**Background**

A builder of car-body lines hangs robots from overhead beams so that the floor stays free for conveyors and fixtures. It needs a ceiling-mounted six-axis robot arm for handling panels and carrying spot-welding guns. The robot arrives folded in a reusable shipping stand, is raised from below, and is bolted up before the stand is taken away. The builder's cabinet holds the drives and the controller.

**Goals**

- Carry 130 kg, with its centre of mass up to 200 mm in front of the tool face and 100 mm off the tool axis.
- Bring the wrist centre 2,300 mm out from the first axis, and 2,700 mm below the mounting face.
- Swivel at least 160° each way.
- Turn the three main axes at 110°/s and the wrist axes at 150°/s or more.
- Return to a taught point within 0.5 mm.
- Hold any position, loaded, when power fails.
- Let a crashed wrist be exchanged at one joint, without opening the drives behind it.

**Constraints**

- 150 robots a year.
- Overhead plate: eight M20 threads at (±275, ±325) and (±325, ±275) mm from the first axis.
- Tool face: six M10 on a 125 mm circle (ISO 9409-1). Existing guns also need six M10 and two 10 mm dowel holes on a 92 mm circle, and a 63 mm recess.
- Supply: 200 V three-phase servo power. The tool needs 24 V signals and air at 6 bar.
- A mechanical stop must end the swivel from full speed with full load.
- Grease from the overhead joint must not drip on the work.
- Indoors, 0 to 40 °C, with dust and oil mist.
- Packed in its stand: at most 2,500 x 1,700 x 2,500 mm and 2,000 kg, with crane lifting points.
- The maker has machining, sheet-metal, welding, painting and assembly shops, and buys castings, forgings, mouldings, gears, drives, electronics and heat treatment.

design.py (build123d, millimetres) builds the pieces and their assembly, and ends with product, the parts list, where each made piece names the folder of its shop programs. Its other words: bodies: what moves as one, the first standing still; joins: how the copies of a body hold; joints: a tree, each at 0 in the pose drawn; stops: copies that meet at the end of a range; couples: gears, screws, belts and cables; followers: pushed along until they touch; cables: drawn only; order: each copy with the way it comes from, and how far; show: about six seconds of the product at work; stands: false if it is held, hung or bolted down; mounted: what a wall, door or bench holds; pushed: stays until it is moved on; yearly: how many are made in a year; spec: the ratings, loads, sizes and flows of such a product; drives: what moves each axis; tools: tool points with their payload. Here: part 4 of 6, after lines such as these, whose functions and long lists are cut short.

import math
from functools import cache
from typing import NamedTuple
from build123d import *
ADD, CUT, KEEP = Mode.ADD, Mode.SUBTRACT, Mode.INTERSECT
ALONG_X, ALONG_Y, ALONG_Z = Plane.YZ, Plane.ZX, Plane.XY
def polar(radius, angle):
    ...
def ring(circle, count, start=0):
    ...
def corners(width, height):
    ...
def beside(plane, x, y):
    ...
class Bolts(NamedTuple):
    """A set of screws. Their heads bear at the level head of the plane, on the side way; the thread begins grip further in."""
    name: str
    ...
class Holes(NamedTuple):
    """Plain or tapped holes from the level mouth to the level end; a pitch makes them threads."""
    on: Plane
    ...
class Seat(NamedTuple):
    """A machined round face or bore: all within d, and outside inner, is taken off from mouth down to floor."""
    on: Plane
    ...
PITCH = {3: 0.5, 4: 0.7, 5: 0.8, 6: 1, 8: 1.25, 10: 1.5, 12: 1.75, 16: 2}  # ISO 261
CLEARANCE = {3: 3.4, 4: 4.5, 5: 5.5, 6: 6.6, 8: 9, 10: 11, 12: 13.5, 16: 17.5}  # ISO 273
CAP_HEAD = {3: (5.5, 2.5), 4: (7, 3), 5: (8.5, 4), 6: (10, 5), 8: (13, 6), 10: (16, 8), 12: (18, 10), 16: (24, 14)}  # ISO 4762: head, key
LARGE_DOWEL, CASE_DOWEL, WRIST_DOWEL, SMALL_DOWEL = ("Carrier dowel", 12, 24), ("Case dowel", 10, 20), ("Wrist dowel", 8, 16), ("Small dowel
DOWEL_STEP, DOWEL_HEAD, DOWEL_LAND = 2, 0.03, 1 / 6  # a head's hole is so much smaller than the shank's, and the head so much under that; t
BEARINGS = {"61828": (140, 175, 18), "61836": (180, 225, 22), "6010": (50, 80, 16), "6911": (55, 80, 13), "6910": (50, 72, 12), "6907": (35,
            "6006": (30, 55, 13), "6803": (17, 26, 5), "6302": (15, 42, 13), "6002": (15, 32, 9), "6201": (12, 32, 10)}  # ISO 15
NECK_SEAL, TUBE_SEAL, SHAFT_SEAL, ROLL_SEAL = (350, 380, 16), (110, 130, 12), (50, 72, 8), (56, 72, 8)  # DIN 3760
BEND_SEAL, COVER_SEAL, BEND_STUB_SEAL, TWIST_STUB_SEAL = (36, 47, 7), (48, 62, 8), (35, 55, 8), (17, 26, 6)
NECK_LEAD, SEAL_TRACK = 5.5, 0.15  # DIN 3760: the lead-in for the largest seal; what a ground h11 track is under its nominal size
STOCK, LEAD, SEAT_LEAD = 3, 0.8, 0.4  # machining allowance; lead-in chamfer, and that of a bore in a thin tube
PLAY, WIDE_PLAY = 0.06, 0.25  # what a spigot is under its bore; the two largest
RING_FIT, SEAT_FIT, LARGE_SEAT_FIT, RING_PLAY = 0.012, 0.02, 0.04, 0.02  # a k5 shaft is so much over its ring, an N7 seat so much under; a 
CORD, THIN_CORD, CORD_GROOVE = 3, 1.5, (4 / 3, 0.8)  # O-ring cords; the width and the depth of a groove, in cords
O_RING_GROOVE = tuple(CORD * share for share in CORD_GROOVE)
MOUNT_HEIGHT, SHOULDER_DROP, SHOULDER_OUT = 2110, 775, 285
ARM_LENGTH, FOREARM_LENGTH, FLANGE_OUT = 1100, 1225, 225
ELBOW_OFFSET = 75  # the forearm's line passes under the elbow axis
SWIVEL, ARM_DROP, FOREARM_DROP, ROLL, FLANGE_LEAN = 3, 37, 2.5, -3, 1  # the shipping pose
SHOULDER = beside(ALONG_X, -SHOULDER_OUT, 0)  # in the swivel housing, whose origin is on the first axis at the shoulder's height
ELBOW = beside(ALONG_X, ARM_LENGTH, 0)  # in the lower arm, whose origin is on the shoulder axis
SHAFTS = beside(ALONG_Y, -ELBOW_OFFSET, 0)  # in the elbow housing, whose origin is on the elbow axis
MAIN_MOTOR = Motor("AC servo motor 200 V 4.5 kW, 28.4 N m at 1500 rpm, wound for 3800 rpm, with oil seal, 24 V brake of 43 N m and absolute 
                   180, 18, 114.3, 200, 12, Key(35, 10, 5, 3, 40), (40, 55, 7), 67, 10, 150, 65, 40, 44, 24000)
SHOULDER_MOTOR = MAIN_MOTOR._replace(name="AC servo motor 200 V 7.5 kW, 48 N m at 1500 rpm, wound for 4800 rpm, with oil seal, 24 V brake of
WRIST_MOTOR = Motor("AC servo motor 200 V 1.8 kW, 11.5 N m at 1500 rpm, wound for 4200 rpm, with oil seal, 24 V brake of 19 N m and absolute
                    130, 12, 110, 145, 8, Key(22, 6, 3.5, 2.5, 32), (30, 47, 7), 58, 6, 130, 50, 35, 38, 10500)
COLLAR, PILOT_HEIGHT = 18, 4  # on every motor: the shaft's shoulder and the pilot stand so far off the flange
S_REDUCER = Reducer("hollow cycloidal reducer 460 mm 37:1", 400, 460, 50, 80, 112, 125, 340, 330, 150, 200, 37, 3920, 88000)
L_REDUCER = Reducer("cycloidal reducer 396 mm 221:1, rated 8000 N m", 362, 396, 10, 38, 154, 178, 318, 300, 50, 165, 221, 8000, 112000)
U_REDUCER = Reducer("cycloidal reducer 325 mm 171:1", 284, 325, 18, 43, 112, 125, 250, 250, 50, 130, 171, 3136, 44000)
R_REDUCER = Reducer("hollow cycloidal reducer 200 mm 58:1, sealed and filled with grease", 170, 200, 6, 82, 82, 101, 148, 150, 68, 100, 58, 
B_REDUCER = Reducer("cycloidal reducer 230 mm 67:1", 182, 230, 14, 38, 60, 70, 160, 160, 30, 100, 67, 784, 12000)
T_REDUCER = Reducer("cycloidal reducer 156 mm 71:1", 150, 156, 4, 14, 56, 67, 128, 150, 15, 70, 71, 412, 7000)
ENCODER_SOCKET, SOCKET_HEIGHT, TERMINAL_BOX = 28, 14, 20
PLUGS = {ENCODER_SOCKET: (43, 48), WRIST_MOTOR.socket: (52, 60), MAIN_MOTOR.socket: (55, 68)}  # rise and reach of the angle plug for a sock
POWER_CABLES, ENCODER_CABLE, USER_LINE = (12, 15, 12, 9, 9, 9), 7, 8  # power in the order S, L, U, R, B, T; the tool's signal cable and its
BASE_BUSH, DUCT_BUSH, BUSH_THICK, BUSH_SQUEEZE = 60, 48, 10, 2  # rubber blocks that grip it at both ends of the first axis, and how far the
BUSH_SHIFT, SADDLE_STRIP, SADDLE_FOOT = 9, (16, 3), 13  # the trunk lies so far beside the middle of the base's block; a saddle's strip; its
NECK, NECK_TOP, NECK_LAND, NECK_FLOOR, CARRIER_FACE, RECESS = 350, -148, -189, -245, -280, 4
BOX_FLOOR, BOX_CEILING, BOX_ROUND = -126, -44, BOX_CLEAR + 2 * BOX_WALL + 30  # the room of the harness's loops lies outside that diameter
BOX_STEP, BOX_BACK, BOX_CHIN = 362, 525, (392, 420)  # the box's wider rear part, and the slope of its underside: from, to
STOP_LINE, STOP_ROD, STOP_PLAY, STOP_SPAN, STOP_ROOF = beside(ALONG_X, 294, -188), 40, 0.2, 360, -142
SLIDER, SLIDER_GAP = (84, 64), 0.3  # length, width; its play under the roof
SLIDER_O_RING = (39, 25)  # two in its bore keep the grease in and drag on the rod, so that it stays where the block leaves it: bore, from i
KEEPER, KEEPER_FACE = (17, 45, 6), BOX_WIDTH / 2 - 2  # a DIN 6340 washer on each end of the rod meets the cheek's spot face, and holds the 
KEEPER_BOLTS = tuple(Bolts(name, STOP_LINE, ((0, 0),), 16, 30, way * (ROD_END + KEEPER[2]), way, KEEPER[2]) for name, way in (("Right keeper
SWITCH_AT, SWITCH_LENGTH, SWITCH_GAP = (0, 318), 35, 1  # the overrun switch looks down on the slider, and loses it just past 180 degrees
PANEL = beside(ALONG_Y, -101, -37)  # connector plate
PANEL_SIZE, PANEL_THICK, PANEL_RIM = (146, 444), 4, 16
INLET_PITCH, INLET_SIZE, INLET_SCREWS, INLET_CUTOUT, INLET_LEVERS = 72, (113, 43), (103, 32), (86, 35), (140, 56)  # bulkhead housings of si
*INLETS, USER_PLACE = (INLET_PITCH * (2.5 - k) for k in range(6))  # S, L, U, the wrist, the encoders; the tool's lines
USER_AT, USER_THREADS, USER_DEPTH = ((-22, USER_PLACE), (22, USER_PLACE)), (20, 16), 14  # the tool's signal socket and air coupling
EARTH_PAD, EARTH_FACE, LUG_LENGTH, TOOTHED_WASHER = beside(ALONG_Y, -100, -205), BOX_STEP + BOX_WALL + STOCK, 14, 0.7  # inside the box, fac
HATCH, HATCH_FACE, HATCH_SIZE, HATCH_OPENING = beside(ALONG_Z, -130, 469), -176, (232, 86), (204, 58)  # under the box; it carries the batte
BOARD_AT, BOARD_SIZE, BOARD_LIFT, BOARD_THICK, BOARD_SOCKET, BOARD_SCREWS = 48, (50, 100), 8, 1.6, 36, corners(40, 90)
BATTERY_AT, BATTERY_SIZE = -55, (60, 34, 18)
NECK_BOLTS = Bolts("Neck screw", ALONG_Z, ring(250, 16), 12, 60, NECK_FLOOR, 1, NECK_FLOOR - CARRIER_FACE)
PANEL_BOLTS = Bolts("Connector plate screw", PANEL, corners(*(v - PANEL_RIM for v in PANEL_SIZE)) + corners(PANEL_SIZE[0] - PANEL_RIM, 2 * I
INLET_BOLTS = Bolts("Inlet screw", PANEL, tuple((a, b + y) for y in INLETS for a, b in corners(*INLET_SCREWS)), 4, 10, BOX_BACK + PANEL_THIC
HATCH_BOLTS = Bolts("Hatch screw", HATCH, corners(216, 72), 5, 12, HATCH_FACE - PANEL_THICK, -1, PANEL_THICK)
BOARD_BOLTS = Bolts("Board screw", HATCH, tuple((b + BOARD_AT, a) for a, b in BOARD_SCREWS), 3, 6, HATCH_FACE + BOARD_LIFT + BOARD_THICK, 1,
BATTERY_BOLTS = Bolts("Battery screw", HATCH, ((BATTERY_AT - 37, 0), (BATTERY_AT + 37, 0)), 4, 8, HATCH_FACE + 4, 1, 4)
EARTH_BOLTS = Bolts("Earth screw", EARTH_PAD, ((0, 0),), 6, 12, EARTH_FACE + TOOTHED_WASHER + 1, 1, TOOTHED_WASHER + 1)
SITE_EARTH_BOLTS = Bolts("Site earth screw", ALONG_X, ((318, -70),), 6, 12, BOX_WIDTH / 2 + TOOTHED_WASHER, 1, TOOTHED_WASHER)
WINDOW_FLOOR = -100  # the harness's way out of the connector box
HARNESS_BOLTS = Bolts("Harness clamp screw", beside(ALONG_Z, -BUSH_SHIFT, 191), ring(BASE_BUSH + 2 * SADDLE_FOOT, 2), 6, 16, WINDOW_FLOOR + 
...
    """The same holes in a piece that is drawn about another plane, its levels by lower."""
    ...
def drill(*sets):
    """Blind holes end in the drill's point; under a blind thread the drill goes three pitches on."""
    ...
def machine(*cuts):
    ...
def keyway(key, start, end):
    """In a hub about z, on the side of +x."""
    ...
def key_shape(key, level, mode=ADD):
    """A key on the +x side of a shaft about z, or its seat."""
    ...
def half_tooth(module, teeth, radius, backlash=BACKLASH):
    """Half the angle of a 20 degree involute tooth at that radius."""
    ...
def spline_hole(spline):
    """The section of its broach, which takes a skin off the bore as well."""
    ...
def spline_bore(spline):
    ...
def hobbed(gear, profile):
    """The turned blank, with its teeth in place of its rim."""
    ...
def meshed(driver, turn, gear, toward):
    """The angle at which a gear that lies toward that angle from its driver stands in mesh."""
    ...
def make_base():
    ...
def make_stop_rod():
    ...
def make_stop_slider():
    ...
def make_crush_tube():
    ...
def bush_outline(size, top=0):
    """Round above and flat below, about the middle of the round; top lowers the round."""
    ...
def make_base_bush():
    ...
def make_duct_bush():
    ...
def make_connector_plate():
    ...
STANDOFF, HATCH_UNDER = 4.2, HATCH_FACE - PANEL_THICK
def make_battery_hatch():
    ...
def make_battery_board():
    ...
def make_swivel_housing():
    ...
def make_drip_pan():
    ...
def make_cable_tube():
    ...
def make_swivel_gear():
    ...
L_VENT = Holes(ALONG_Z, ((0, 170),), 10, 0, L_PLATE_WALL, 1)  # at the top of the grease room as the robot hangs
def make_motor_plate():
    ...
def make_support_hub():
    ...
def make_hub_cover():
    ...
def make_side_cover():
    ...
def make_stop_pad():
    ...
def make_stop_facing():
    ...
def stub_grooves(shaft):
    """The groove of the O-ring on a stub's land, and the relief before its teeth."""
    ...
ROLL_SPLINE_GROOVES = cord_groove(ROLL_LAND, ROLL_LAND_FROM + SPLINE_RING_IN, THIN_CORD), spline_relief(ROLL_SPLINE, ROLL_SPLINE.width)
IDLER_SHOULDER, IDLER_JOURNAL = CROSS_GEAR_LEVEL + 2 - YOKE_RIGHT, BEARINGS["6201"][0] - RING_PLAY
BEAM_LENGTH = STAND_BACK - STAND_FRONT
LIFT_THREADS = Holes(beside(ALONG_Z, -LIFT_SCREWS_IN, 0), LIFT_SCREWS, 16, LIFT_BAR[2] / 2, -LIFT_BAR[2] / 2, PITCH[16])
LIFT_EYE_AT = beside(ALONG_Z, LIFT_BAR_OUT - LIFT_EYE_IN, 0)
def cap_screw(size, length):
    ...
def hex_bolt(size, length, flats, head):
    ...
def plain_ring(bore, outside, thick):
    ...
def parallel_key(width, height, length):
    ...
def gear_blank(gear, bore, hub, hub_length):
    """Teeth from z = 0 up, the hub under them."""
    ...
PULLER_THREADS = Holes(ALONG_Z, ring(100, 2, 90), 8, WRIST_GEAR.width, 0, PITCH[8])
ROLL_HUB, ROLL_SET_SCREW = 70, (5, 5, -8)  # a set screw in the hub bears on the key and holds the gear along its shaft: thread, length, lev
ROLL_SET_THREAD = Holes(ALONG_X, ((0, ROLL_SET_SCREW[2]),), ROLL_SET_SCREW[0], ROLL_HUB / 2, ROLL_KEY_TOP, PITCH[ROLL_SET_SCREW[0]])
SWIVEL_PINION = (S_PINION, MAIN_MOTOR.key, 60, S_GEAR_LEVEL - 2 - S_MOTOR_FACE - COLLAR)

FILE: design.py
MOTOR_PINION = (WRIST_PINION, WRIST_MOTOR.key, 42, PINION_LENGTH - WRIST_PINION.width)
ROLL_GEAR = (WRIST_GEAR, ROLL_KEY, ROLL_HUB, R_GEAR_LEVEL - REAR_FACE, PULLER_THREADS, ROLL_SET_THREAD)
BEND_GEAR = (WRIST_GEAR, BEND_KEY, COVER_SEAL[0], COVER_SEAT - B_GEAR_LEVEL - WRIST_GEAR.width, PULLER_THREADS)
TWIST_GEAR = (CROSS_GEAR, CROSS_KEY, 28, CROSS_GEAR_LEVEL - CARTRIDGE_END)


@cache
def keyed_gear(gear, key, hub, hub_length, *holes):
    with BuildPart() as wheel:
        hobbed(gear, gear_blank(gear, key.shaft, hub, hub_length))
        keyway(key, -hub_length, gear.width)
        if holes:
            drill(*holes)
    return wheel.part


def idler():
    seat = BEARINGS["6201"][1] - SEAT_FIT
    with BuildPart() as wheel:
        hobbed(IDLER, [(27, 0), (tip_diameter(IDLER), 0), (tip_diameter(IDLER), IDLER.width), (33, IDLER.width), (seat, IDLER.width - 0.5), (seat, 2), (27, 2)])
    return wheel.part


def buffer_block():
    """Bonded to its plate; z = 0 on the face that meets the pad."""
    with BuildPart() as cushion:
        prism(oblong(*BUFFER_SIZE[:2], 6), 0, BUFFER_SIZE[2])
        drill(moved(sunk(BUFFER_BOLTS), ALONG_Z))
    return cushion.part


def buffer_plate():
    with BuildPart() as plate:
        prism(oblong(*BUFFER_SIZE[:2], 6), BUFFER_SIZE[2], BUFFER_SEAT)
        drill(moved(clear(BUFFER_BOLTS), ALONG_Z))
    return plate.part


def threaded_rod(size, length):
    with BuildPart() as stud:
        rod(size, -length, 0)
    return stud.part


@cache
def o_ring(bore, cord=CORD):
    with BuildPart() as rubber:
        Torus((bore + cord) / 2, cord / 2)
    return rubber.part


def o_ring_groove(bore, face):
    width, depth = O_RING_GROOVE
    rod(bore + CORD + width, face - depth, face, mode=CUT, bore=bore + CORD - width)


@cache
def lip_seal(size):
    """Its spring side, which faces the grease, is up. DIN 3760 makes its rubber case 0.2 larger than the bore."""
    shaft, outside, width = size
    skin = (outside - shaft) / 8
    with BuildPart() as seal:
        turned([(outside + 0.2, 0), (outside + 0.2, width), (outside - 2 * skin, width), (outside - 2 * skin, skin), (shaft + 2 * skin + 1, skin), (shaft + 2 * skin, width - 1),
                (shaft + 1, width - 1), (shaft - 0.4, width - 2.5), (shaft + 1.5, 0)])
    return seal.part


@cache
def bearing(number, part):
    """The "inner" ring, the "outer" ring with its balls, or that ring "bare" and the "balls" alone."""
    bore, outside, width = BEARINGS[number]
    ball, circle = min(0.3 * (outside - bore), 0.7 * width), (outside + bore) / 2
    with BuildPart() as race:
        if part == "inner":
            rod(bore + 0.3 * (outside - bore), 0, width, bore=bore)
        elif part != "balls":
            rod(outside, 0, width, bore=outside - 0.3 * (outside - bore))
        with Locations((0, 0, width / 2)):
            grooved = part in ("inner", "bare")
            Torus(circle / 2, ball / 2 + 0.03 * grooved, mode=CUT if grooved else ADD)
    return race.part


# A servo motor: the shaft stands along +z from the flange at z = 0, the sockets on +y

def journal(motor):
    return motor.seal[0]


def motor_bearing_levels(motor):
    return -18, 4 - motor.stack


def motor_seal_level(motor):
    return PILOT_HEIGHT - motor.seal[2]


def socket_places(motor):
    """Where the power and the encoder plug sit; each plug's cable leaves along the motor's +z."""
    return [Plane((0, y, z), (0, 0, 1), (0, 1, 0)) for y, z in ((motor.frame / 2 + TERMINAL_BOX - 2, -0.55 * motor.stack), (0.31 * motor.frame + TERMINAL_BOX - 2, -motor.stack - motor.brake - motor.encoder / 2 + 4))]


@cache
def motor_case(motor):
    half, notch = motor.frame / 2 - 2, motor.circle / 2 * math.sqrt(0.5) - CAP_HEAD[motor.bolt][0] / 2 - 2
    quarter = [(half, -notch, 2), (half, notch, 2), (notch, notch, 8)]
    side = motor.frame / 18
    with BuildSketch() as section:
        add(outline([(*tuple(Vector(x, y).rotate(Axis.Z, 90 * k))[:2], r) for k in range(4) for x, y, r in quarter]))
        with GridLocations(2 * half, side, 2, 11):  # cooling ribs
            Rectangle(side, side / 2, mode=CUT)
    power = socket_places(motor)[0]
    with BuildPart() as case:
        prism(section.sketch, -motor.stack, -motor.flange)
        prism(oblong(motor.frame, motor.frame, motor.frame / 14), -motor.flange, 0)
        rod(motor.pilot, 0, PILOT_HEIGHT)
        prism(oblong(motor.socket + 26, motor.socket + 22, 5), -TERMINAL_BOX - 2, 0, power)
        rod(motor.socket, 0, SOCKET_HEIGHT, power)
        rod(0.6 * motor.frame, 20 - motor.stack, -20, mode=CUT)  # the stator's bore
        rod(journal(motor) + 1, -motor.stack, PILOT_HEIGHT, mode=CUT)
        rod(motor.seal[1], motor_seal_level(motor), PILOT_HEIGHT, mode=CUT)
        for level in motor_bearing_levels(motor):
            rod(journal(motor) + 28.06, level - 0.03, level + 12.03, mode=CUT)
        o_ring_groove(motor_o_ring(motor), 0)
        drill(Holes(ALONG_Z, ring(motor.circle, 4, 45), CLEARANCE[motor.bolt], 0, -motor.flange))
    return case.part


def motor_o_ring(motor):
    return round(motor.pilot) + 6


@cache
def motor_bearing(motor):
    return plain_ring(journal(motor) - 3.94, journal(motor) + 28, 12)


@cache
def motor_brake(motor):
    front, back = -motor.stack, -motor.stack - motor.brake
    eight = lambda flats: [(*p, 6) for p in ring(flats / math.cos(math.pi / 8), 8, 22.5)]
    with BuildPart() as brake:
        prism(eight(0.88 * motor.frame), front - 0.45 * motor.brake, front)
        loft([outline(eight(0.84 * motor.frame), ALONG_Z.offset(front - 0.45 * motor.brake)), outline(eight(0.74 * motor.frame), ALONG_Z.offset(back))], ruled=True)
        rod(journal(motor) + 1, back, front, mode=CUT)
        rod(0.6 * motor.frame, front - 20.2, front - 13.8, mode=CUT)  # room of the friction disc
    return brake.part


@cache
def motor_encoder(motor):
    front, back, d = -motor.stack - motor.brake, -motor.stack - motor.brake - motor.encoder, 0.62 * motor.frame
    socket = socket_places(motor)[1]
    with BuildSketch() as section:
        Circle(d / 2)
        with PolarLocations(d / 2, 18, 140, 275):
            Rectangle(6, 4, mode=CUT)
    with BuildPart() as encoder:
        prism(section.sketch, back + 5, front)
        rod(d - 8, back, back + 5)
        prism(oblong(motor.encoder - 9, ENCODER_SOCKET + 12, 3), -TERMINAL_BOX - 4, 0, socket)
        rod(ENCODER_SOCKET, 0, SOCKET_HEIGHT, socket)
        rod(d - 24, back + 8, front, mode=CUT)
    return encoder.part


@cache
def motor_rotor(motor):
    d, shaft, tail = journal(motor), motor.key.shaft, -motor.stack - motor.brake
    with BuildPart() as rotor:
        turned([(0, motor.shaft_length), (shaft - 1, motor.shaft_length), (shaft, motor.shaft_length - 0.5), (shaft, COLLAR), (d, COLLAR), (d, -22), (0.6 * motor.frame - 2, -22),
                (0.6 * motor.frame - 2, 22 - motor.stack), (d, 22 - motor.stack), (d, -motor.stack - 14), (0.56 * motor.frame, -motor.stack - 14), (0.56 * motor.frame, -motor.stack - 20),
                (d, -motor.stack - 20), (d, tail - 2), (12, tail - 2), (12, tail - 12), (44, tail - 12), (44, tail - 14), (0, tail - 14)])
        for level in motor_bearing_levels(motor):
            rod(d + 1, level - 0.03, level + 12.03, mode=CUT, bore=d - 4)
        key_shape(motor.key, (COLLAR + motor.shaft_length) / 2)
        rod(motor.end_screw, motor.shaft_length - 2.5 * motor.end_screw, motor.shaft_length, mode=CUT)
    return rotor.part


@cache
def plug(socket):
    """An angled round plug that screws onto its socket; the cable leaves along +x."""
    (rise, reach), d = PLUGS[socket], socket + 2
    bend = d / 2 + 2
    with BuildPart() as body:
        with BuildLine(Plane.XZ) as way:
            FilletPolyline((0, 0), (0, rise), (reach, rise), radius=bend)
        with BuildSketch():
            Circle(d / 2)
        sweep(path=way.line)
        turned([(0, 0), (d + 8, 0), (d + 8, 12), (d + 3, 13), (d + 3, 16), (d + 7, 17), (d + 7, 0.62 * socket + 4), (0, 0.62 * socket + 4)])
        out = beside(ALONG_X, 0, rise)
        rod(d + 7, bend + 2, bend + 0.35 * socket, out, edge=1)
        rod(d + 4, reach - 8, reach + 1, out, edge=1)
        rod(socket, 0, SOCKET_HEIGHT + 1, mode=CUT)
    return body.part


# A cycloidal reducer, along z: case with its pin ring, two main bearings, carrier, two discs, input gear. The eccentric shafts are drawn as plain posts

def reducer_levels(reducer):
    """Back of the carrier; the first main bearing from and to; the second from and to."""
    start, width = 6 if reducer in (B_REDUCER, T_REDUCER) else 1, round(0.17 * reducer.length)
    return start, start + 3, start + 3 + width, reducer.case_end - 3 - width, reducer.case_end - 3


def reducer_posts(reducer):
    return ring((reducer.hub + reducer.carrier) / 2 + 7, 6), round(0.14 * reducer.carrier)


@cache
def reducer_case(reducer, pin, *sets):
    start, a0, a1, b0, b1 = reducer_levels(reducer)
    with BuildPart() as case:
        if reducer is T_REDUCER:
            rod(T_SPIGOT, 0, reducer.flange_from)
            prism(oblong(*T_PLATE, 8), reducer.flange_from, reducer.flange_to)
            turned([(0, reducer.flange_to), (reducer.flange + 6, reducer.flange_to), (reducer.flange, reducer.flange_to + 4), (reducer.flange, reducer.length - RECESS - 1), (0, reducer.length - RECESS - 1)])
            rod(reducer.face + 1, reducer.case_end, reducer.length, mode=CUT)
            rod(48, 0, start, mode=CUT)
        else:
            turned([(0, 0), (reducer.body - 2, 0), (reducer.body, 1), (reducer.body, reducer.case_end), (0, reducer.case_end)])
            rod(reducer.flange, reducer.flange_from, reducer.flange_to, edge=1)
        rod(reducer.carrier + 1, start - 1, reducer.case_end, mode=CUT)
        rod(reducer.hub + 1, 0, start, mode=CUT)
        for low, high in ((a0, a1), (b0, b1)):
            rod(reducer.carrier + 14, low, high, mode=CUT)
        if reducer is R_REDUCER:  # a seam, and its grease plug on a spot face
            rod(reducer.flange + 2, 30, 31.5, mode=CUT, bore=reducer.flange - 2)
            land, floor = Plane((0, 0, 52), (0, 0, 1), (1, 0, 0)), reducer.flange / 2 - 6
            rod(18, floor, reducer.flange, land, CUT)
            rod(13, floor, floor + 4, land)
            prism(list(ring(6, 6)), floor, floor + 4, land, CUT)
        drill(*(Holes(ALONG_Z, bolts.spots, CLEARANCE[bolts.size], reducer.flange_to, reducer.flange_from) for bolts in sets),
              Holes(ALONG_Z, (pin.spot,), pin.d - DOWEL_STEP + RING_PLAY, reducer.flange_from, min(reducer.flange_to, reducer.flange_from + 30)))
    return case.part


@cache
def main_bearing(reducer):
    _, a0, a1, _, _ = reducer_levels(reducer)
    return plain_ring(reducer.carrier - 9.94, reducer.carrier + 14, a1 - a0)


def output_threads(reducer, *sets):
    return [Holes(ALONG_Z, b.spots, b.size, reducer.length, reducer.length - (b.length - b.grip + 2 * PITCH[b.size]), PITCH[b.size]) for b in sets]


@cache
def reducer_carrier(reducer, pin, *sets):
    start, a0, a1, b0, b1 = reducer_levels(reducer)
    spots, post = reducer_posts(reducer)
    with BuildPart() as carrier:
        rod(reducer.carrier, start, a1)
        turned([(0, b0), (reducer.carrier, b0), (reducer.carrier, reducer.case_end + 1), (reducer.face + 0.01 * (reducer.face == reducer.carrier), reducer.case_end + 1),
                (reducer.face, reducer.length - 0.5), (reducer.face - 1, reducer.length), (0, reducer.length)])
        for low, high in ((a0 - 0.03, a1), (b0, b1 + 0.03)):
            rod(reducer.carrier + 1, low, high, mode=CUT, bore=reducer.carrier - 10)
        for spot in spots:
            rod(post, a1, b0, beside(ALONG_Z, *spot))
        rod(reducer.hub + 0.1, start, b0 + 8, mode=CUT)
        rod({S_REDUCER: TUBE_SEAL[0] + 3, R_REDUCER: R_HOLLOW}.get(reducer, reducer.hub + 0.1), b0, reducer.length, mode=CUT)
        if reducer is S_REDUCER:
            machine(Seat(ALONG_Z, TUBE_SEAL[1], reducer.length - TUBE_SEAL[2], reducer.length, LEAD))
        o_ring_groove(reducer.o_ring, reducer.length)
        drill(*output_threads(reducer, *sets), Holes(ALONG_Z, (pin.spot,), pin.d - DOWEL_STEP + RING_PLAY, reducer.length, reducer.length - (pin.length - pin.deep + 0.5)))
    return carrier.part


def disc_levels(reducer):
    _, _, a1, b0, _ = reducer_levels(reducer)
    return a1 + 0.5, (a1 + b0) / 2 + 0.25


@cache
def cycloid_disc(reducer):
    # Drawn round, without its lobes
    spots, post = reducer_posts(reducer)
    low, high = disc_levels(reducer)
    with BuildPart() as disc:
        rod(reducer.carrier - 3, 0, high - low - 0.5, beside(ALONG_Z, 1.5, 0), bore=reducer.hub + 12)
        for spot in spots:
            rod(post + 3, 0, high - low, beside(ALONG_Z, spot[0] + 1.5, spot[1]), CUT)
    return disc.part


def sun_gear(reducer, start, end=None):
    """The input's shaft in the carrier, with the blank of its sun gear between the plates."""
    _, _, a1, b0, _ = reducer_levels(reducer)
    rod(reducer.hub, start, end or b0 + 6)
    rod(reducer.hub + 6, a1 + 0.05, b0 - 0.05)


def motor_socket(start):
    """The keyed bore of an input gear, for a large motor's shaft."""
    end = start + MAIN_MOTOR.shaft_length - COLLAR + 3
    rod(MAIN_MOTOR.key.shaft, start, end, mode=CUT)
    keyway(MAIN_MOTOR.key, start, end)


def shoulder_input():
    start = L_MOTOR_FACE + COLLAR - L_BACK
    with BuildPart() as gear:
        sun_gear(L_REDUCER, start)
        motor_socket(start)
    return gear.part


def elbow_input():
    """Its long neck leads into the seal with a cone, and is ground under the size of the bearing's seat."""
    start, seat, track = CASING_LEFT + COLLAR - U_BACK, U_BEARING_LEVEL - U_BACK, SHAFT_SEAL[0] - SEAL_TRACK
    bore, _, width = BEARINGS["6010"]
    with BuildPart() as gear:
        sun_gear(U_REDUCER, 0)
        turned([(0, start), (track - 4, start), (track, start + 6), (track, seat - 1), (bore + RING_FIT, seat), (bore + RING_FIT, seat + width), (bore + 6, seat + width), (bore + 6, 0), (0, 0)])
        motor_socket(start)
    return gear.part


S_INPUT_FACE = S_GEAR_LEVEL + S_GEAR.width - S_BACK


def swivel_input():
    with BuildPart() as gear:
        sun_gear(S_REDUCER, S_INPUT_FACE)
        rod(240, S_INPUT_FACE, S_INPUT_FACE + 20)
        rod(S_GEAR_BORE - PLAY, S_INPUT_FACE - 5, S_INPUT_FACE)
        rod(TUBE_SEAL[0] + 4, S_INPUT_FACE - 5, S_REDUCER.length, mode=CUT)
        drill(Holes(ALONG_Z, S_GEAR_BOLTS.spots, S_GEAR_BOLTS.size, S_INPUT_FACE, S_INPUT_FACE + 20))
    return gear.part


def roll_input():
    """Its socket, with the inner spline, stands back into the forearm."""
    floor = R_BACK - R_SHAFT_FROM + 2
    teeth_end, mouth = floor - ROLL_SPLINE.width - 4, floor - ROLL_SPLINE_LENGTH - 2
    with BuildPart() as gear:
        sun_gear(R_REDUCER, floor)
        turned([(0, -1), (ROLL_LAND + 11, -1), (ROLL_LAND + 11, mouth), (ROLL_LAND + 2.4, mouth), (ROLL_LAND, mouth + 3), (ROLL_LAND, teeth_end - 1), (spline_bore(ROLL_SPLINE), teeth_end + 1),
                (spline_bore(ROLL_SPLINE), floor), (0, floor)])
        extrude(Pos(0, 0, floor) * spline_hole(ROLL_SPLINE), floor - teeth_end + 2, (0, 0, -1), mode=CUT)
        rod(R_HOLLOW, mouth, R_REDUCER.length, mode=CUT)
    return gear.part


def bevel_key(bevel):
    """A bevel gear's key, and the level of its middle from the apex."""
    key, _, toe, back = BEVEL_HUBS[bevel]
    return key, (toe + back) / 2


def bevel_stub(bevel, apex, way):
    """A stub with a keyseat, for a bevel gear whose apex lies at that level on the side way."""
    key, _, toe, back = BEVEL_HUBS[bevel]
    rod(key.shaft + RING_FIT, apex - way * back, apex - way * toe)
    key_shape(key, apex - way * bevel_key(bevel)[1], CUT)


def bend_input():
    shoulder = -B_BACK - BIG_BACK
    with BuildPart() as gear:
        sun_gear(B_REDUCER, 0, shoulder)
        rod(B_REDUCER.hub + 8, B_REDUCER.length + 1, shoulder)
        bevel_stub(BIG_BEVEL, -B_BACK, 1)
    return gear.part


def twist_input():
    with BuildPart() as gear:
        sun_gear(T_REDUCER, 0)
        rod(T_REDUCER.hub + 6, 0, 5)
        bevel_stub(SMALL_BEVEL, 2 * IDLER_HEIGHT - T_BACK, -1)
    return gear.part


@cache
def mitre_gear(gear):
    """Straight teeth; the apex is the origin, the hub lies toward +z, and a tooth and the keyway on +x."""
    key, hub, toe, back = BEVEL_HUBS[gear]
    bore, pitch, module, step = key.shaft, gear.module * gear.teeth / 2, gear.module, 360 / gear.teeth
    cone = pitch * math.sqrt(2)
    small = 1 - gear.width / cone
    heel = lambda height, k=1: (2 * k * (pitch + height * math.sqrt(0.5)), k * (pitch - height * math.sqrt(0.5)))

    def gap(level):
        points = []
        for side, heights in ((1, (-1.25, -0.6, 0, 0.5, 1.2)), (-1, (1.2, 0.5, 0, -0.6, -1.25))):
            for height in heights:
                d, z = heel(height * module)
                half = math.sqrt(2) * half_tooth(module, gear.teeth * math.sqrt(2), cone + height * module) - 0.1 * step / 6
                points.append(polar(d / 2 * level / z, step / 2 + side * (step / 2 - half)))
        return outline(points, ALONG_Z.offset(level))

    with BuildPart() as tool:
        loft([gap(0.6 * pitch), gap(1.2 * pitch)], ruled=True)
    with BuildPart() as wheel:
        turned([(bore, toe), (heel(-1.25 * module, small)[0] - 4, toe), heel(-1.6 * module, small), heel(module, small), heel(module), heel(-2.2 * module), (hub, heel(-2.2 * module)[1]),
                (hub, back - 1), (bore + 7, back - 1), (bore + 7, back), (bore, back)])
        keyway(key, toe, back)
        with PolarLocations(0, gear.teeth):
            add(tool.part, mode=CUT)
    return wheel.part


def shaft_coupling():
    d, start, end = COUPLING
    middle = T_SHAFT_TO - FOREARM_LENGTH + 1
    with BuildPart() as coupling:
        rod(d, start, end, edge=1)
        for key, low, high in ((TWIST_KEY, start, middle), (WRIST_MOTOR.key, middle, end)):
            rod(key.shaft, low, high, mode=CUT)
            keyway(key, low, high)
    return coupling.part


@cache
def conduit_elbow():
    """A flanged elbow for nominal 48 conduit; its leg points along +x."""
    def pipe(d):
        with BuildLine(Plane.XZ) as way:
            RadiusArc((0, 0), (ELBOW_OUT, ELBOW_OUT), ELBOW_OUT)
            Line((ELBOW_OUT, ELBOW_OUT), (ELBOW_LEG, ELBOW_OUT))
        with BuildPart() as tube:
            sweep(Face(Wire.make_circle(d / 2)), way.line)
        return tube.part

    leg = Plane((0, 0, ELBOW_OUT), (0, 0, 1), (1, 0, 0))
    with BuildPart() as elbow:
        block(-31, ELBOW_LEG - 20, -31, 31, 2, ELBOW_OUT + 31, 18)
        rod(62, 0, 24)
        rod(62, 30, ELBOW_LEG, leg)
        prism(oblong(68, ELBOW_SCREWS[1] + 14, 7), 0, ELBOW_FLANGE)
        rod(67, ELBOW_LEG - 26, ELBOW_LEG - 8, leg, edge=2)
        add(pipe(INLET_BORE), mode=CUT)
        rod(CONDUIT + 0.5, ELBOW_LEG - 30, ELBOW_LEG, leg, CUT)
        drill(Holes(ALONG_Z, corners(*ELBOW_SCREWS), CLEARANCE[5], ELBOW_FLANGE, 0))
    return elbow.part


def conduit_clamp():
    width, _, thick = CLAMP_FOOT
    eye = beside(ALONG_X, 0, CLAMP_OUT)
    with BuildPart() as clamp:
        prism(oblong(*CLAMP_FOOT[:2], 6), 0, thick)
        block(2 - width / 2, width / 2 - 2, -24, 24, thick, CLAMP_OUT - 10)
        rod(CONDUIT + 16, -width / 2, width / 2, eye, edge=2)
        rod(CONDUIT + 0.5, -width, width, eye, CUT)
        drill(Holes(ALONG_Z, CLAMP_BOLTS.spots, CLEARANCE[6], thick, 0))
    return clamp.part


SADDLE_NUT = 6  # the duct's saddle is screwed from below, into weld nuts so high


def saddle(size, holes, nut=0):
    """A strip over a harness bush, lower than the bush; the harness runs along y."""
    (width, thick), eye = SADDLE_STRIP, Plane((0, 0, size / 2), (1, 0, 0), (0, -1, 0))
    with BuildPart() as clamp:
        prism(bush_outline(size + 2 * thick, BUSH_SQUEEZE), -width / 2, width / 2, eye)
        prism(oblong(size + 2 * SADDLE_FOOT + 14, width, 3), 0, thick)
        block(-size, size, -width, width, -2 * thick, 0, mode=CUT)
        prism(bush_outline(size, BUSH_SQUEEZE), -width, width, eye, CUT)
        for spot in holes.spots if nut else ():
            prism(oblong(10, 10, 1), thick, thick + nut, beside(ALONG_Z, *spot))
        drill(holes)
    return clamp.part


BASE_SADDLE_HOLES = moved(clear(HARNESS_BOLTS), ALONG_Z, WINDOW_FLOOR)
DUCT_SADDLE_THREADS = moved(tapped(DUCT_BOLTS, SADDLE_STRIP[1] + SADDLE_NUT), ALONG_Z, DUCT_FLOOR)


def earth_lug():
    with BuildPart() as lug:
        rod(12, 0, 1)
        block(0, LUG_LENGTH + 4, -4, 4, 0, 1)
        rod(6.4, 0, 1, mode=CUT)
    return lug.part


@cache
def inlet():
    """A bulkhead housing with its insert, and a locking lever at each end; the insert's terminals stand through the plate."""
    reach, half = INLET_LEVERS[0] / 2, INLET_LEVERS[1] / 2
    with BuildPart() as housing:
        prism(oblong(*INLET_SIZE, 5), 0, 5)
        prism(oblong(INLET_CUTOUT[0] + 4, INLET_CUTOUT[1] + 7, 5), 5, 29)
        prism(oblong(INLET_CUTOUT[0] - 1, INLET_CUTOUT[1] - 1, 3), -14, 0)
        prism(oblong(INLET_CUTOUT[0] - 4, INLET_CUTOUT[1], 3), 16, 29, mode=CUT)
        block(-3, 3, INLET_CUTOUT[1] / 2 - 3, INLET_CUTOUT[1] / 2 + 1, 14, 29)  # key
        for end in (1, -1):  # the levers, drawn open and in one with the housing
            block(end * (reach - 8), end * reach, -half, half, 16, 30, 2)
            for side in (1, -1):
                prism([(end * 22, 12, 5), (end * (reach - 3), 18), (end * (reach - 3), 28), (end * 36, 40, 4), (end * 22, 36, 4)], side * (half - 4), side * (half - 1), Plane.XZ)
                rod(8, side * (INLET_CUTOUT[1] / 2 + 2), side * half, beside(ALONG_Y, 19, end * 30))
        drill(Holes(ALONG_Z, corners(*INLET_SCREWS), CLEARANCE[4], 5, 0))
    return housing.part


def battery_pack():
    length, width, height = BATTERY_SIZE
    with BuildPart() as pack:
        prism(oblong(length, width, 4), 0, height)
        prism(oblong(length + 24, 12, 4), 0, 4)
        drill(Holes(ALONG_Z, tuple((x - BATTERY_AT, 0) for x, _ in BATTERY_BOLTS.spots), CLEARANCE[4], 4, 0))
    return pack.part


GLAND_THREAD, FITTING_THREAD = 10, USER_DEPTH


@cache
def cable_gland(size, cable):
    with BuildPart() as gland:
        hexagon(size + 4, 0, 5)
        turned([(0, -GLAND_THREAD), (size, -GLAND_THREAD), (size, 8), (size + 3, 8), (size + 3, 20), (size - 3, 25), (0, 25)])
        rod(cable + 0.2, -GLAND_THREAD, 25, mode=CUT)
    return gland.part


@cache
def tool_socket():
    size = USER_THREADS[0]
    with BuildPart() as socket:
        hexagon(size + 4, 0, 5)
        turned([(0, -FITTING_THREAD), (size, -FITTING_THREAD), (size, 18), (size - 4, 18), (size - 4, 8), (0, 8)])
        block(size / 2 - 3.5, size / 2 - 1, -1, 1, 8, 18)  # key
    return socket.part


@cache
def air_coupling():
    size = USER_THREADS[1]
    with BuildPart() as coupling:
        hexagon(size + 3, 0, 7)
        turned([(0, -FITTING_THREAD), (size, -FITTING_THREAD), (size, 14), (size - 3, 14), (size - 3, 16), (size - 1, 16), (size - 1, 18), (0, 18)])
        rod(USER_LINE - 2, -FITTING_THREAD, 18, mode=CUT)
    return coupling.part


def grommet():
    hole, bore, flange = GROMMET
    with BuildPart() as rubber:
        turned([(bore, 4), (flange, 4), (flange, 0), (hole, 0), (hole, -12), (bore, -12)])
    return rubber.part


@cache
def grease_nipple():
    with BuildPart() as nipple:
        hexagon(11, 0, 4)
        turned([(0, -6), (10, -6), (10, 1), (5, 1), (5, 7), (6.5, 8), (6.5, 10), (4, 12), (0, 12)])
    return nipple.part


@cache
def grease_plug():
    with BuildPart() as screw_plug:
        turned([(0, 0), (10, 0), (10, -7.5), (9, -8), (0, -8)])
        hexagon(5, -4, 0, CUT)
    return screw_plug.part


SWITCH_FACE = STOP_ROOF - SLIDER_GAP + SWITCH_GAP


def proximity_switch():
    with BuildPart() as switch:
        rod(12, 0, SWITCH_LENGTH)
        hexagon(17, BOX_FLOOR - SWITCH_FACE, BOX_FLOOR - SWITCH_FACE + 4)
    return switch.part


@cache
def shackle_bow():
    """The pin lies along x; the bow hangs toward -z."""
    half = (SHACKLE_JAW + SHACKLE_BOW) / 2
    with BuildPart() as bow:
        with BuildLine(Plane.XZ) as way:
            Line((-half, 0), (-half, half - SHACKLE_LENGTH))
            ThreePointArc((-half, half - SHACKLE_LENGTH), (0, -SHACKLE_LENGTH), (half, half - SHACKLE_LENGTH))
            Line((half, half - SHACKLE_LENGTH), (half, 0))
        with BuildSketch():
            with Locations((-half, 0)):
                Circle(SHACKLE_BOW / 2 - 0.5)
        sweep(path=way.line)
        for side in (1, -1):
            rod(SHACKLE_EYE, side * SHACKLE_JAW / 2, side * (SHACKLE_JAW / 2 + SHACKLE_BOW), ALONG_X, edge=6)
        rod(SHACKLE_PIN + 0.5, -60, 60, ALONG_X, CUT)
    return bow.part


@cache
def shackle_pin():
    with BuildPart() as pin:
        add(hex_bolt(SHACKLE_PIN, SHACKLE_SPAN + SHACKLE_TAIL, 36, 14))
        rod(COTTER, -SHACKLE_PIN, SHACKLE_PIN, beside(ALONG_Y, -SHACKLE_SPAN - COTTER_OUT, 0), CUT)
    return pin.part


@cache
def split_pin():
    """Drawn before its legs are spread"""
    with BuildPart() as pin:
        rod(COTTER - 0.2, -SHACKLE_PIN / 2 - 10, SHACKLE_PIN / 2 + 2)
        block(-COTTER, COTTER, -0.3, 0.3, -SHACKLE_PIN, -SHACKLE_PIN / 2, mode=CUT)
        rod(2 * COTTER, -COTTER / 2, COTTER / 2, beside(ALONG_X, 0, SHACKLE_PIN / 2 + COTTER), bore=COTTER)
    return pin.part


@cache
def dowel(d, length):
    with BuildPart() as pin:
        turned([(0, 0), (d - 1.6, 0), (d, 0.8), (d, length - 0.8), (d - 1.6, length), (0, length)])
    return pin.part

@cache
def diamond_pin(d, length):
    """The head is the upper half; its lands lie on the y axis."""
    hole = d - DOWEL_STEP
    shank, head, half = d + RING_FIT, hole - DOWEL_HEAD, hole * DOWEL_LAND / 2
    with BuildPart() as pin:
        turned([(0, 0), (d - 1.6, 0), (shank, 0.8), (shank, length / 2), (head, length / 2), (head, length - 1.5), (hole - 1.5, length), (0, length)])
        for side in (1, -1):
            prism([(side * x, y) for x, y in ((half, hole / 2), (hole / 3, 0), (half, -hole / 2), (half, -d), (d, -d), (d, d), (half, d))], length / 2, length, mode=CUT)
    return pin.part


# Where the links stand

WORLD = Location()
BASE = Pos(0, 0, MOUNT_HEIGHT) * Rot(0, 0, -SWIVEL)
HEAD = Pos(0, 0, MOUNT_HEIGHT - SHOULDER_DROP)
ARM = HEAD * Pos(0, -SHOULDER_OUT, 0) * Rot(-ARM_DROP, 0, 0)
FORE = ARM * Pos(0, ARM_LENGTH, 0) * Rot(ARM_DROP + FOREARM_DROP, 0, 0)
WRIST = FORE * Pos(0, -FOREARM_LENGTH, -ELBOW_OFFSET) * Rot(0, ROLL, 0)
TILT = WRIST * Rot(FLANGE_LEAN, 0, 0)

# The angle of each shaft's key and first tooth, so that all gears stand in mesh
S_PINION_TURN = meshed(S_GEAR, 0, S_PINION, S_MOTOR_ANGLE)
R_PINION_TURN = meshed(WRIST_GEAR, ROLL, WRIST_PINION, 90)
B_SHAFT_TURN, B_INPUT_TURN, T_INPUT_TURN, UPPER_TURN = -90, 180 / BIG_BEVEL.teeth, 180 / SMALL_BEVEL.teeth, 90
B_PINION_TURN = meshed(WRIST_GEAR, B_SHAFT_TURN + ROLL, WRIST_PINION, -90)
IDLER_TURN = meshed(CROSS_GEAR, UPPER_TURN, IDLER, -90)
LOWER_TURN = meshed(IDLER, IDLER_TURN, CROSS_GEAR, -90)
T_SHAFT_TURN = LOWER_TURN + FLANGE_LEAN - 90 - 180 / SMALL_BEVEL.teeth

# Motors in the order S, L, U, R, B, T: the motor, where its case stands, where its rotor stands, how its two plugs are turned
MOTORS = [(MAIN_MOTOR, HEAD * place(S_MOTOR, S_MOTOR_FACE), HEAD * place(S_MOTOR, S_MOTOR_FACE, 1, S_PINION_TURN), (180, 90)),
          (SHOULDER_MOTOR, HEAD * place(SHOULDER, L_MOTOR_FACE), HEAD * place(SHOULDER, L_MOTOR_FACE), (90, 22)),
          (MAIN_MOTOR, FORE * place(ALONG_X, CASING_LEFT), FORE * place(ALONG_X, CASING_LEFT), (0, 30)),
          *((WRIST_MOTOR, FORE * place(on, face, -1, 90), FORE * place(on, face, -1, turn), (0, -35))
            for on, face, turn in ((R_MOTOR, SIDE_MOTOR_FACE, R_PINION_TURN), (B_MOTOR, SIDE_MOTOR_FACE, B_PINION_TURN), (SHAFTS, T_MOTOR_FACE, T_SHAFT_TURN + ROLL)))]
MAIN_MOTORS, SHOULDER_MOTORS, WRIST_MOTORS = [MOTORS[0], MOTORS[2]], [MOTORS[1]], MOTORS[3:]
POWER_PLUGS, ENCODER_PLUGS = ([case * socket_places(motor)[k].location * Rot(0, 0, turns[k]) for motor, case, _, turns in MOTORS] for k in (0, 1))

# Reducers: where the case stands, where the carrier stands
S_CASE, S_CARRIER = HEAD * Pos(0, 0, S_BACK), BASE * Pos(0, 0, CARRIER_FACE - S_REDUCER.length)
L_CASE, L_CARRIER = HEAD * place(SHOULDER, L_BACK), ARM * place(ALONG_X, L_BACK)
U_CASE, U_CARRIER = FORE * place(ALONG_X, U_BACK), ARM * place(ELBOW, U_BACK)
R_CASE, R_CARRIER = FORE * place(SHAFTS, R_BACK, -1), WRIST * place(ALONG_Y, FOREARM_LENGTH + R_BACK, -1)
B_CASE, B_CARRIER = TILT * place(ALONG_X, B_BACK), WRIST * place(ALONG_X, B_BACK)
T_CASE = T_CARRIER = TILT * Pos(0, 0, T_BACK)

ROLL_SHAFT, BEND_SHAFT, TWIST_SHAFT = FORE * place(SHAFTS, 0, 1, ROLL), WRIST * place(ALONG_Y, 0, 1, B_SHAFT_TURN), WRIST * place(ALONG_Y, 0, 1, T_SHAFT_TURN)
CROSS_SHAFTS = [TILT * place(ALONG_X, 0, 1, LOWER_TURN), TILT * place(UPPER, 0, 1, UPPER_TURN)]
BIG_BEVELS = [BEND_SHAFT, WRIST * place(ALONG_X, 0, -1, B_INPUT_TURN)]
SMALL_BEVELS = [WRIST * place(ALONG_Y, 0, -1, T_SHAFT_TURN), *CROSS_SHAFTS, TILT * place(ALONG_Z, 2 * IDLER_HEIGHT, 1, T_INPUT_TURN)]
CROSS_BEARINGS = [shaft * Pos(0, 0, level) for shaft in CROSS_SHAFTS for level in (SMALL_BACK, CROSS_BODY[1])]
TWIST_BEARINGS = [WRIST * place(ALONG_Y, level) for level in TWIST_BEARING_LEVELS]
U_BEARING, ROLL_BEARING, COVER_BEARING = FORE * place(ALONG_X, U_BEARING_LEVEL), FORE * place(SHAFTS, REAR_SEAT), FORE * place(SHAFTS, COVER_SEAT)
GEAR_BEARING, SUPPORT_BEARING, HUB_BEARING = HEAD * Pos(0, 0, HUB_SEAT), HEAD * place(SHOULDER, SUPPORT_LEVEL), WRIST * place(ALONG_X, HUB_BEARING_LEVEL)
NECK_BEARING, STUB_BEARING, TUBE_BEARING = (WRIST * place(ALONG_Y, level) for level in (BIG_BACK, STUB_BEARING_LEVEL, TUBE_BEARING_LEVEL))
NOSE_BEARING, IDLER_BEARING = WRIST * place(ALONG_Y, -SMALL_BACK, -1), TILT * place(MIDDLE, YOKE_RIGHT + IDLER_SHOULDER)
UPPER_ELBOW, LOWER_ELBOW, CLAMP = HEAD * place(SIDE, DECK_RIGHT + SIDE_THICK, 1, -90, OUTLET), FORE * place(INLET, INLET_BOX_END), ARM * place(CLAMP_BOLTS.on, ARM_OUTSIDE + 2)
EARTHS = [BASE * place(bolts.on, bolts.head - bolts.grip, 1, 90, bolts.spots[0]) for bolts in (EARTH_BOLTS, SITE_EARTH_BOLTS)]
BASE_CLAMP, DUCT_CLAMP, STOP = BASE * place(HARNESS_BOLTS.on, WINDOW_FLOOR), HEAD * place(DUCT_BOLTS.on, DUCT_FLOOR), BASE * Pos(STOP_LINE.origin)
# The O-ring of each spline, on its land: where it lies, and its bore
SPLINE_RINGS = [(at * Pos(0, 0, (start + end) / 2), math.floor(d)) for at, (d, start, end) in (
    (ROLL_SHAFT * Pos(0, 0, R_SHAFT_FROM), ROLL_SPLINE_GROOVES[0]), (BEND_SHAFT, stub_grooves(B_STUB)[0]), (TWIST_SHAFT, stub_grooves(T_STUB)[0]))]
GLANDS = [HEAD * place(holes.on, holes.mouth, -1, spot=spot) for holes in (S_GLANDS, L_POWER_GLAND, L_ENCODER_GLAND) for spot in holes.spots]
# The tool's signal sockets, then its air couplings: on the connector plate and on the elbow housing's lid
USER_FITTINGS = [(BASE * place(PANEL, BOX_BACK + PANEL_THICK, spot=spot), FORE * place(ALONG_Z, LID_TOP, spot=outlet.spots[0])) for spot, outlet in zip(USER_AT, USER_OUTLETS)]
# Each grease room has a nipple, and at its far end a plug that is taken out while it is filled; the hood has a plug at both ends.
NIPPLES = [HEAD * place(ALONG_X, S_GREASE.mouth, spot=S_GREASE.spots[0]), ARM * place(L_GREASE.on, L_GREASE.mouth), ARM * place(ELBOW, U_GREASE.mouth),
           FORE * place(SHAFTS, GEAR_GREASE.mouth, spot=GEAR_GREASE.spots[0]), TILT * place(ALONG_X, COVER_FACE, -1), TILT * place(T_GREASE.on, T_GREASE.mouth)]
VENTS = [HEAD * place(ALONG_Z, CROWN_TOP + S_VENT.mouth, spot=S_VENT.spots[0]), HEAD * place(SHOULDER, L_MOTOR_FACE, -1, spot=L_VENT.spots[0]), FORE * place(ALONG_Z, U_VENT.mouth - 1, spot=U_VENT.spots[0]),
         FORE * place(SHAFTS, GEAR_GREASE.mouth, spot=GEAR_GREASE.spots[1]), WRIST * place(ALONG_Z, B_VENT.mouth + 1, -1, spot=B_VENT.spots[0]),
         *(TILT * place(ALONG_X, HOOD_GREASE.mouth, spot=spot) for spot in HOOD_GREASE.spots), TILT * place(ALONG_Z, T_VENT.mouth, spot=T_VENT.spots[0])]
# Each dowel: the frame that it is drawn in, the link that it is pressed into, and its body
DOWELS = [(S_CARRIER_DOWEL, BASE, "Base", "base"), *((pin, HEAD, "Swivel housing", "swivel housing") for pin in (S_CASE_DOWEL, L_CASE_DOWEL)),
          *((pin, ARM, "Lower arm", "lower arm") for pin in (L_CARRIER_DOWEL, U_CARRIER_DOWEL)), *((pin, FORE, "Elbow housing", "forearm") for pin in (U_CASE_DOWEL, ROOT_DOWEL)),
          (R_CASE_DOWEL, FORE, "Forearm", "forearm"), *((pin, WRIST, "Wrist body", "wrist body") for pin in (R_CARRIER_DOWEL, B_CARRIER_DOWEL)),
          *((pin, TILT, "Tilting head", "tilting head") for pin in (B_CASE_DOWEL, T_CASE_DOWEL)), (T_CARRIER_DOWEL, TILT, "Tool flange", "flange"),
          (COVER_DIAMOND, FORE, "Elbow housing", "forearm")]

# The screws at the motors' shaft ends, each on its rotor
S_END = Bolts("Swivel pinion screw", ALONG_Z, ((0, 0),), MAIN_MOTOR.end_screw, 25, S_GEAR_LEVEL - 2 + S_PINION.width + 4 - S_MOTOR_FACE, 1, 6)
WRIST_END = Bolts("Wrist pinion screw", ALONG_Z, ((0, 0),), WRIST_MOTOR.end_screw, 16, COLLAR + PINION_LENGTH + 3, 1, 5)

# The stand's corners: side (+1 right), end (+1 rear)
STAND_CORNERS = [(side, end) for side in (-1, 1) for end in (-1, 1)]
POSTS = [Pos(side * POST_X, STAND_MIDDLE + end * POST_Y, 0) * Rot(0, 0, 90 - 90 * side) for side, end in STAND_CORNERS]
RAIL_Y = BEAM_LENGTH / 2 - CROSS_RAIL_IN
BEAMS = [Pos(side * STAND_INSIDE, STAND_MIDDLE, BEAM_TOP - BEAM[1] / 2) * Rot(0, 0, 90 - 90 * side) for side in (-1, 1)]
LIFT_BARS = [Plane((side * (STAND_INSIDE + BEAM_WALL + LIFT_BAR[2] / 2), STAND_MIDDLE + end * BEAM_LENGTH / 2, BEAM_TOP - BEAM[1] / 2), (0, end, 0), (side, 0, 0)).location for side, end in STAND_CORNERS]
SHACKLES = [Pos((bar * Pos(LIFT_EYE_AT.origin)).position) * Rot(0, 0, 90 - 90 * side) for bar, (side, _) in zip(LIFT_BARS, STAND_CORNERS)]
FRAME_BOLTS = [place(ALONG_X, side * (STAND_INSIDE + BOX_SECTION_WALL), side, spot=(STAND_MIDDLE + end * (POST_Y + y), END_PLATE_LEVEL + z)) for side, end in STAND_CORNERS for y, z in FRAME_HOLES if y < 0 or z > 0]
CAP_BOLTS = Bolts("Beam screw", ALONG_Z, tuple((side * (POST_X + x), STAND_MIDDLE + end * POST_Y + y) for side, end in STAND_CORNERS for x, y in CAP_SCREWS), 12, 20, BEAM_TOP - BEAM[1] + BEAM_WALL, 1, BEAM_WALL)
LIFT_WASHERS = [bar * place(LIFT_THREADS.on, -LIFT_BAR[2] / 2 - BEAM_WALL, -1, spot=spot) for bar in LIFT_BARS for spot in LIFT_SCREWS]
HOLD_DOWNS = [Pos(side * (STAND_INSIDE + HOLD_DOWN_OUT), y, BEAM_TOP + BRACKET_PLATE) for side in (-1, 1) for y in HOLD_DOWN_ROWS]


def screws(frame, bolts):
    return [frame * place(bolts.on, bolts.head, bolts.way, spot=spot) * cap_screw(bolts.size, bolts.length) for spot in bolts.spots]


def keys(frame, *seats):
    return [frame * Pos(key.shaft / 2 - key.sunk, 0, level) * parallel_key(key.width, key.sunk + key.proud, key.length) for key, level in seats]


def dowels(kind):
    return [frame * place(pin.on, pin.face + pin.way * pin.deep, -pin.way, math.degrees(math.atan2(*pin.spot[::-1])), pin.spot) * diamond_pin(pin.d, pin.length)
            for pin, frame, _, _ in DOWELS if pin[:3] == kind]


def retainers(bolts):
    return [FORE * place(SHAFTS, bolts.head - bolts.grip, spot=spot) * plain_ring(CLEARANCE[6], 17, bolts.grip) for spot in bolts.spots]


def bearings_of(case, reducer):
    return [case * Pos(0, 0, level) * main_bearing(reducer) for level in reducer_levels(reducer)[1::2]]


def discs_of(carrier, reducer):
    return [carrier * Pos(0, 0, level) * Rot(0, 0, 180 * k) * cycloid_disc(reducer) for k, level in enumerate(disc_levels(reducer))]


def face_ring(frame, level, bore):
    return frame * Pos(0, 0, level - O_RING_GROOVE[1] / 2) * o_ring(bore)


def bush_at(clamp, size):
    return clamp * Pos(0, BUSH_THICK / 2, size / 2) * Rot(90, 0, 0)


def rib_at(side, y):
    return Plane((side * (SADDLE_HALF + BRACKET_WALL), y + side * BRACKET_PLATE / 2, BEAM_TOP + BRACKET_PLATE), (side, 0, 0), (0, -side, 0)).location


if __name__ == "__main__":
    assembly = Compound(children=[
        BASE * make_base(),  # Base-1
        BASE * place(PANEL, BOX_BACK) * make_connector_plate(),  # Connector plate-1
        *[BASE * place(PANEL, BOX_BACK + PANEL_THICK, spot=(0, x)) * inlet() for x in INLETS[:3]],  # Power inlet
        BASE * place(PANEL, BOX_BACK + PANEL_THICK, spot=(0, INLETS[3])) * inlet(),  # Wrist power inlet-1
        BASE * place(PANEL, BOX_BACK + PANEL_THICK, spot=(0, INLETS[4])) * inlet(),  # Encoder inlet-1
        *[at * tool_socket() for at in USER_FITTINGS[0]],  # Tool socket
        *[at * air_coupling() for at in USER_FITTINGS[1]],  # Air coupling
        *[at * plain_ring(6.4, 11, TOOTHED_WASHER) for at in EARTHS],  # Earth washer
        EARTHS[0] * Pos(0, 0, TOOTHED_WASHER) * earth_lug(),  # Earth lug-1
        BASE_CLAMP * saddle(BASE_BUSH, BASE_SADDLE_HOLES),  # Harness clamp-1
        bush_at(BASE_CLAMP, BASE_BUSH) * make_base_bush(),  # Base bush-1
        STOP * place(ALONG_X, 0) * make_stop_rod(),  # Stop rod-1
        STOP * make_stop_slider(),  # Stop slider-1
        *[STOP * place(ALONG_X, way * SLIDER[0] / 2, way) * make_crush_tube() for way in (1, -1)],  # Crush tube
        *[STOP * place(ALONG_X, way * SLIDER_O_RING[1]) * o_ring(SLIDER_O_RING[0]) for way in (1, -1)],  # Slider O-ring
        *[BASE * place(b.on, b.head, -b.way) * plain_ring(*KEEPER) for b in KEEPER_BOLTS],  # Keeper washer
        *dowels(LARGE_DOWEL),  # Carrier dowel
        *dowels(CASE_DOWEL),  # Case dowel
        *dowels(WRIST_DOWEL),  # Wrist dowel
        *dowels(SMALL_DOWEL),  # Small dowel
        BASE * place(HATCH, HATCH_UNDER) * make_battery_hatch(),  # Battery hatch-1
        BASE * place(HATCH, HATCH_FACE + BOARD_LIFT, 1, -90, (BOARD_AT, 0)) * make_battery_board(),  # Battery board-1
        *[BASE * place(HATCH, HATCH_UNDER, spot=spot) * plain_ring(3, STANDOFF, PANEL_THICK + BOARD_LIFT) for spot in BOARD_BOLTS.spots],  # Standoff
        BASE * place(HATCH, HATCH_FACE, spot=(BATTERY_AT, 0)) * battery_pack(),  # Battery pack-1
        BASE * Pos(*SWITCH_AT, SWITCH_FACE) * proximity_switch(),  # Overrun switch-1
        *screws(BASE, NECK_BOLTS),  # Neck screw
        *screws(BASE, KEEPER_BOLTS[0]),  # Right keeper screw
        *screws(BASE, KEEPER_BOLTS[1]),  # Left keeper screw
        *screws(BASE, HATCH_BOLTS),  # Hatch screw
        *screws(BASE, PANEL_BOLTS),  # Connector plate screw
        *screws(BASE, INLET_BOLTS),  # Inlet screw
        *screws(BASE, BOARD_BOLTS),  # Board screw
        *screws(BASE, BATTERY_BOLTS),  # Battery screw
        *screws(BASE, EARTH_BOLTS),  # Earth screw
        *screws(BASE, SITE_EARTH_BOLTS),  # Site earth screw
        *screws(BASE, HARNESS_BOLTS),  # Harness clamp screw

        HEAD * make_swivel_housing(),  # Swivel housing-1
        HEAD * Pos(0, 0, CROWN_TOP) * make_drip_pan(),  # Drip pan-1
        HEAD * place(ALONG_Z, CROWN_TOP + PAN_HUB_TOP, -1) * lip_seal(NECK_SEAL),  # Neck seal-1
        HEAD * Pos(0, 0, TUBE_FOOT) * make_cable_tube(),  # Cable tube-1
        HEAD * Pos(0, 0, TUBE_FOOT + TUBE_O_RING[1]) * o_ring(TUBE_O_RING[0]),  # Tube O-ring-1
        *screws(HEAD, TUBE_BOLTS),  # Cable tube screw
        BASE * place(ALONG_Z, CARRIER_FACE, -1) * lip_seal(TUBE_SEAL),  # Tube seal-1
        S_CASE * reducer_case(S_REDUCER, S_CASE_DOWEL, S_CASE_BOLTS),  # Swivel reducer case-1
        *bearings_of(S_CASE, S_REDUCER),  # Swivel main bearing

        S_CARRIER * reducer_carrier(S_REDUCER, S_CARRIER_DOWEL, NECK_BOLTS),  # Swivel reducer carrier-1
        *discs_of(S_CARRIER, S_REDUCER),  # Swivel cycloid disc
        S_CASE * swivel_input(),  # Swivel input gear-1
        face_ring(S_CARRIER, S_REDUCER.length, S_REDUCER.o_ring),  # Swivel O-ring-1
        HEAD * Pos(0, 0, S_GEAR_LEVEL) * make_swivel_gear(),  # Swivel gear-1
        GEAR_BEARING * bearing("61828", "outer"),  # Swivel gear bearing outer-1
        GEAR_BEARING * bearing("61828", "inner"),  # Swivel gear bearing inner-1
        HEAD * place(S_MOTOR, S_GEAR_LEVEL - 2, 1, S_PINION_TURN) * keyed_gear(*SWIVEL_PINION),  # Swivel pinion-1
        MOTORS[0][2] * Pos(0, 0, S_END.head - 4) * plain_ring(CLEARANCE[10], 48, 4),  # Swivel pinion washer-1
        *screws(MOTORS[0][2], S_END),  # Swivel pinion screw
        *screws(HEAD, S_CASE_BOLTS),  # Swivel reducer screw
        *screws(HEAD * Pos(0, 0, S_GEAR_LEVEL), S_GEAR_BOLTS),  # Swivel gear screw
        *screws(HEAD, PAN_BOLTS),  # Pan screw
        *screws(HEAD, S_MOTOR_BOLTS),  # Swivel motor screw
        DUCT_CLAMP * saddle(DUCT_BUSH, DUCT_SADDLE_THREADS, SADDLE_NUT),  # Duct clamp-1
        bush_at(DUCT_CLAMP, DUCT_BUSH) * make_duct_bush(),  # Duct bush-1
        *screws(HEAD, DUCT_BOLTS),  # Duct clamp screw

        *[case * motor_case(motor) for motor, case, _, _ in MAIN_MOTORS],  # Main motor stator
        *[rotor * motor_rotor(motor) for motor, _, rotor, _ in MAIN_MOTORS],  # Main motor rotor
        *[case * Pos(0, 0, z) * motor_bearing(motor) for motor, case, _, _ in MAIN_MOTORS for z in motor_bearing_levels(motor)],  # Main motor bearing
        *[case * motor_brake(motor) for motor, case, _, _ in MAIN_MOTORS],  # Main motor brake
        *[case * motor_encoder(motor) for motor, case, _, _ in MAIN_MOTORS],  # Main motor encoder
        *[case * Pos(0, 0, motor_seal_level(motor)) * lip_seal(motor.seal) for motor, case, _, _ in MAIN_MOTORS],  # Main motor seal
        *[case * motor_case(motor) for motor, case, _, _ in SHOULDER_MOTORS],  # Shoulder motor stator
        *[rotor * motor_rotor(motor) for motor, _, rotor, _ in SHOULDER_MOTORS],  # Shoulder motor rotor
        *[case * Pos(0, 0, z) * motor_bearing(motor) for motor, case, _, _ in SHOULDER_MOTORS for z in motor_bearing_levels(motor)],  # Shoulder motor bearing
        *[case * motor_brake(motor) for motor, case, _, _ in SHOULDER_MOTORS],  # Shoulder motor brake
        *[case * motor_encoder(motor) for motor, case, _, _ in SHOULDER_MOTORS],  # Shoulder motor encoder
        *[case * Pos(0, 0, motor_seal_level(motor)) * lip_seal(motor.seal) for motor, case, _, _ in SHOULDER_MOTORS],  # Shoulder motor seal
        *[case * motor_case(motor) for motor, case, _, _ in WRIST_MOTORS],  # Wrist motor stator
        *[rotor * motor_rotor(motor) for motor, _, rotor, _ in WRIST_MOTORS],  # Wrist motor rotor
        *[case * Pos(0, 0, z) * motor_bearing(motor) for motor, case, _, _ in WRIST_MOTORS for z in motor_bearing_levels(motor)],  # Wrist motor bearing
        *[case * motor_brake(motor) for motor, case, _, _ in WRIST_MOTORS],  # Wrist motor brake
        *[case * motor_encoder(motor) for motor, case, _, _ in WRIST_MOTORS],  # Wrist motor encoder
        *[case * Pos(0, 0, motor_seal_level(motor)) * lip_seal(motor.seal) for motor, case, _, _ in WRIST_MOTORS],  # Wrist motor seal
        *[face_ring(case, 0, motor_o_ring(motor)) for motor, case, _, _ in MOTORS[:3]],  # Main motor O-ring
        *[face_ring(case, 0, motor_o_ring(motor)) for motor, case, _, _ in WRIST_MOTORS],  # Wrist motor O-ring
        *[at * plug(MAIN_MOTOR.socket) for at in POWER_PLUGS[:3]],  # Main power plug
        *[at * plug(WRIST_MOTOR.socket) for at in POWER_PLUGS[3:]],  # Wrist power plug
        *[at * plug(ENCODER_SOCKET) for at in ENCODER_PLUGS],  # Encoder plug

        L_CASE * reducer_case(L_REDUCER, L_CASE_DOWEL, L_CASE_BOLTS),  # Shoulder reducer case-1
        *bearings_of(L_CASE, L_REDUCER),  # Shoulder main bearing
        L_CARRIER * reducer_carrier(L_REDUCER, L_CARRIER_DOWEL, CHEEK_BOLTS),  # Shoulder reducer carrier-1
        *discs_of(L_CARRIER, L_REDUCER),  # Shoulder cycloid disc
        L_CASE * shoulder_input(),  # Shoulder input gear-1
        face_ring(L_CARRIER, L_REDUCER.length, L_REDUCER.o_ring),  # Shoulder O-ring-1
        HEAD * place(SHOULDER, L_MOTOR_FACE) * make_motor_plate(),  # Motor plate-1
        HEAD * place(SHOULDER, SUPPORT_SEAT) * make_support_hub(),  # Support hub-1
        SUPPORT_BEARING * bearing("61836", "outer"),  # Support bearing outer-1
        SUPPORT_BEARING * bearing("61836", "inner"),  # Support bearing inner-1
        HEAD * place(SHOULDER, DECK_RIGHT) * make_hub_cover(),  # Hub cover-1
        HEAD * place(SIDE, DECK_RIGHT) * make_side_cover(),  # Side cover-1
        HEAD * STOP_FACE.location * make_stop_pad(),  # Stop pad-1
        HEAD * place(STOP_FACE, STOP_SIZE[2]) * make_stop_facing(),  # Stop facing-1
        UPPER_ELBOW * conduit_elbow(),  # Upper conduit elbow-1
        GLANDS[0] * cable_gland(S_GLANDS.d, POWER_CABLES[0]),  # Power gland-1
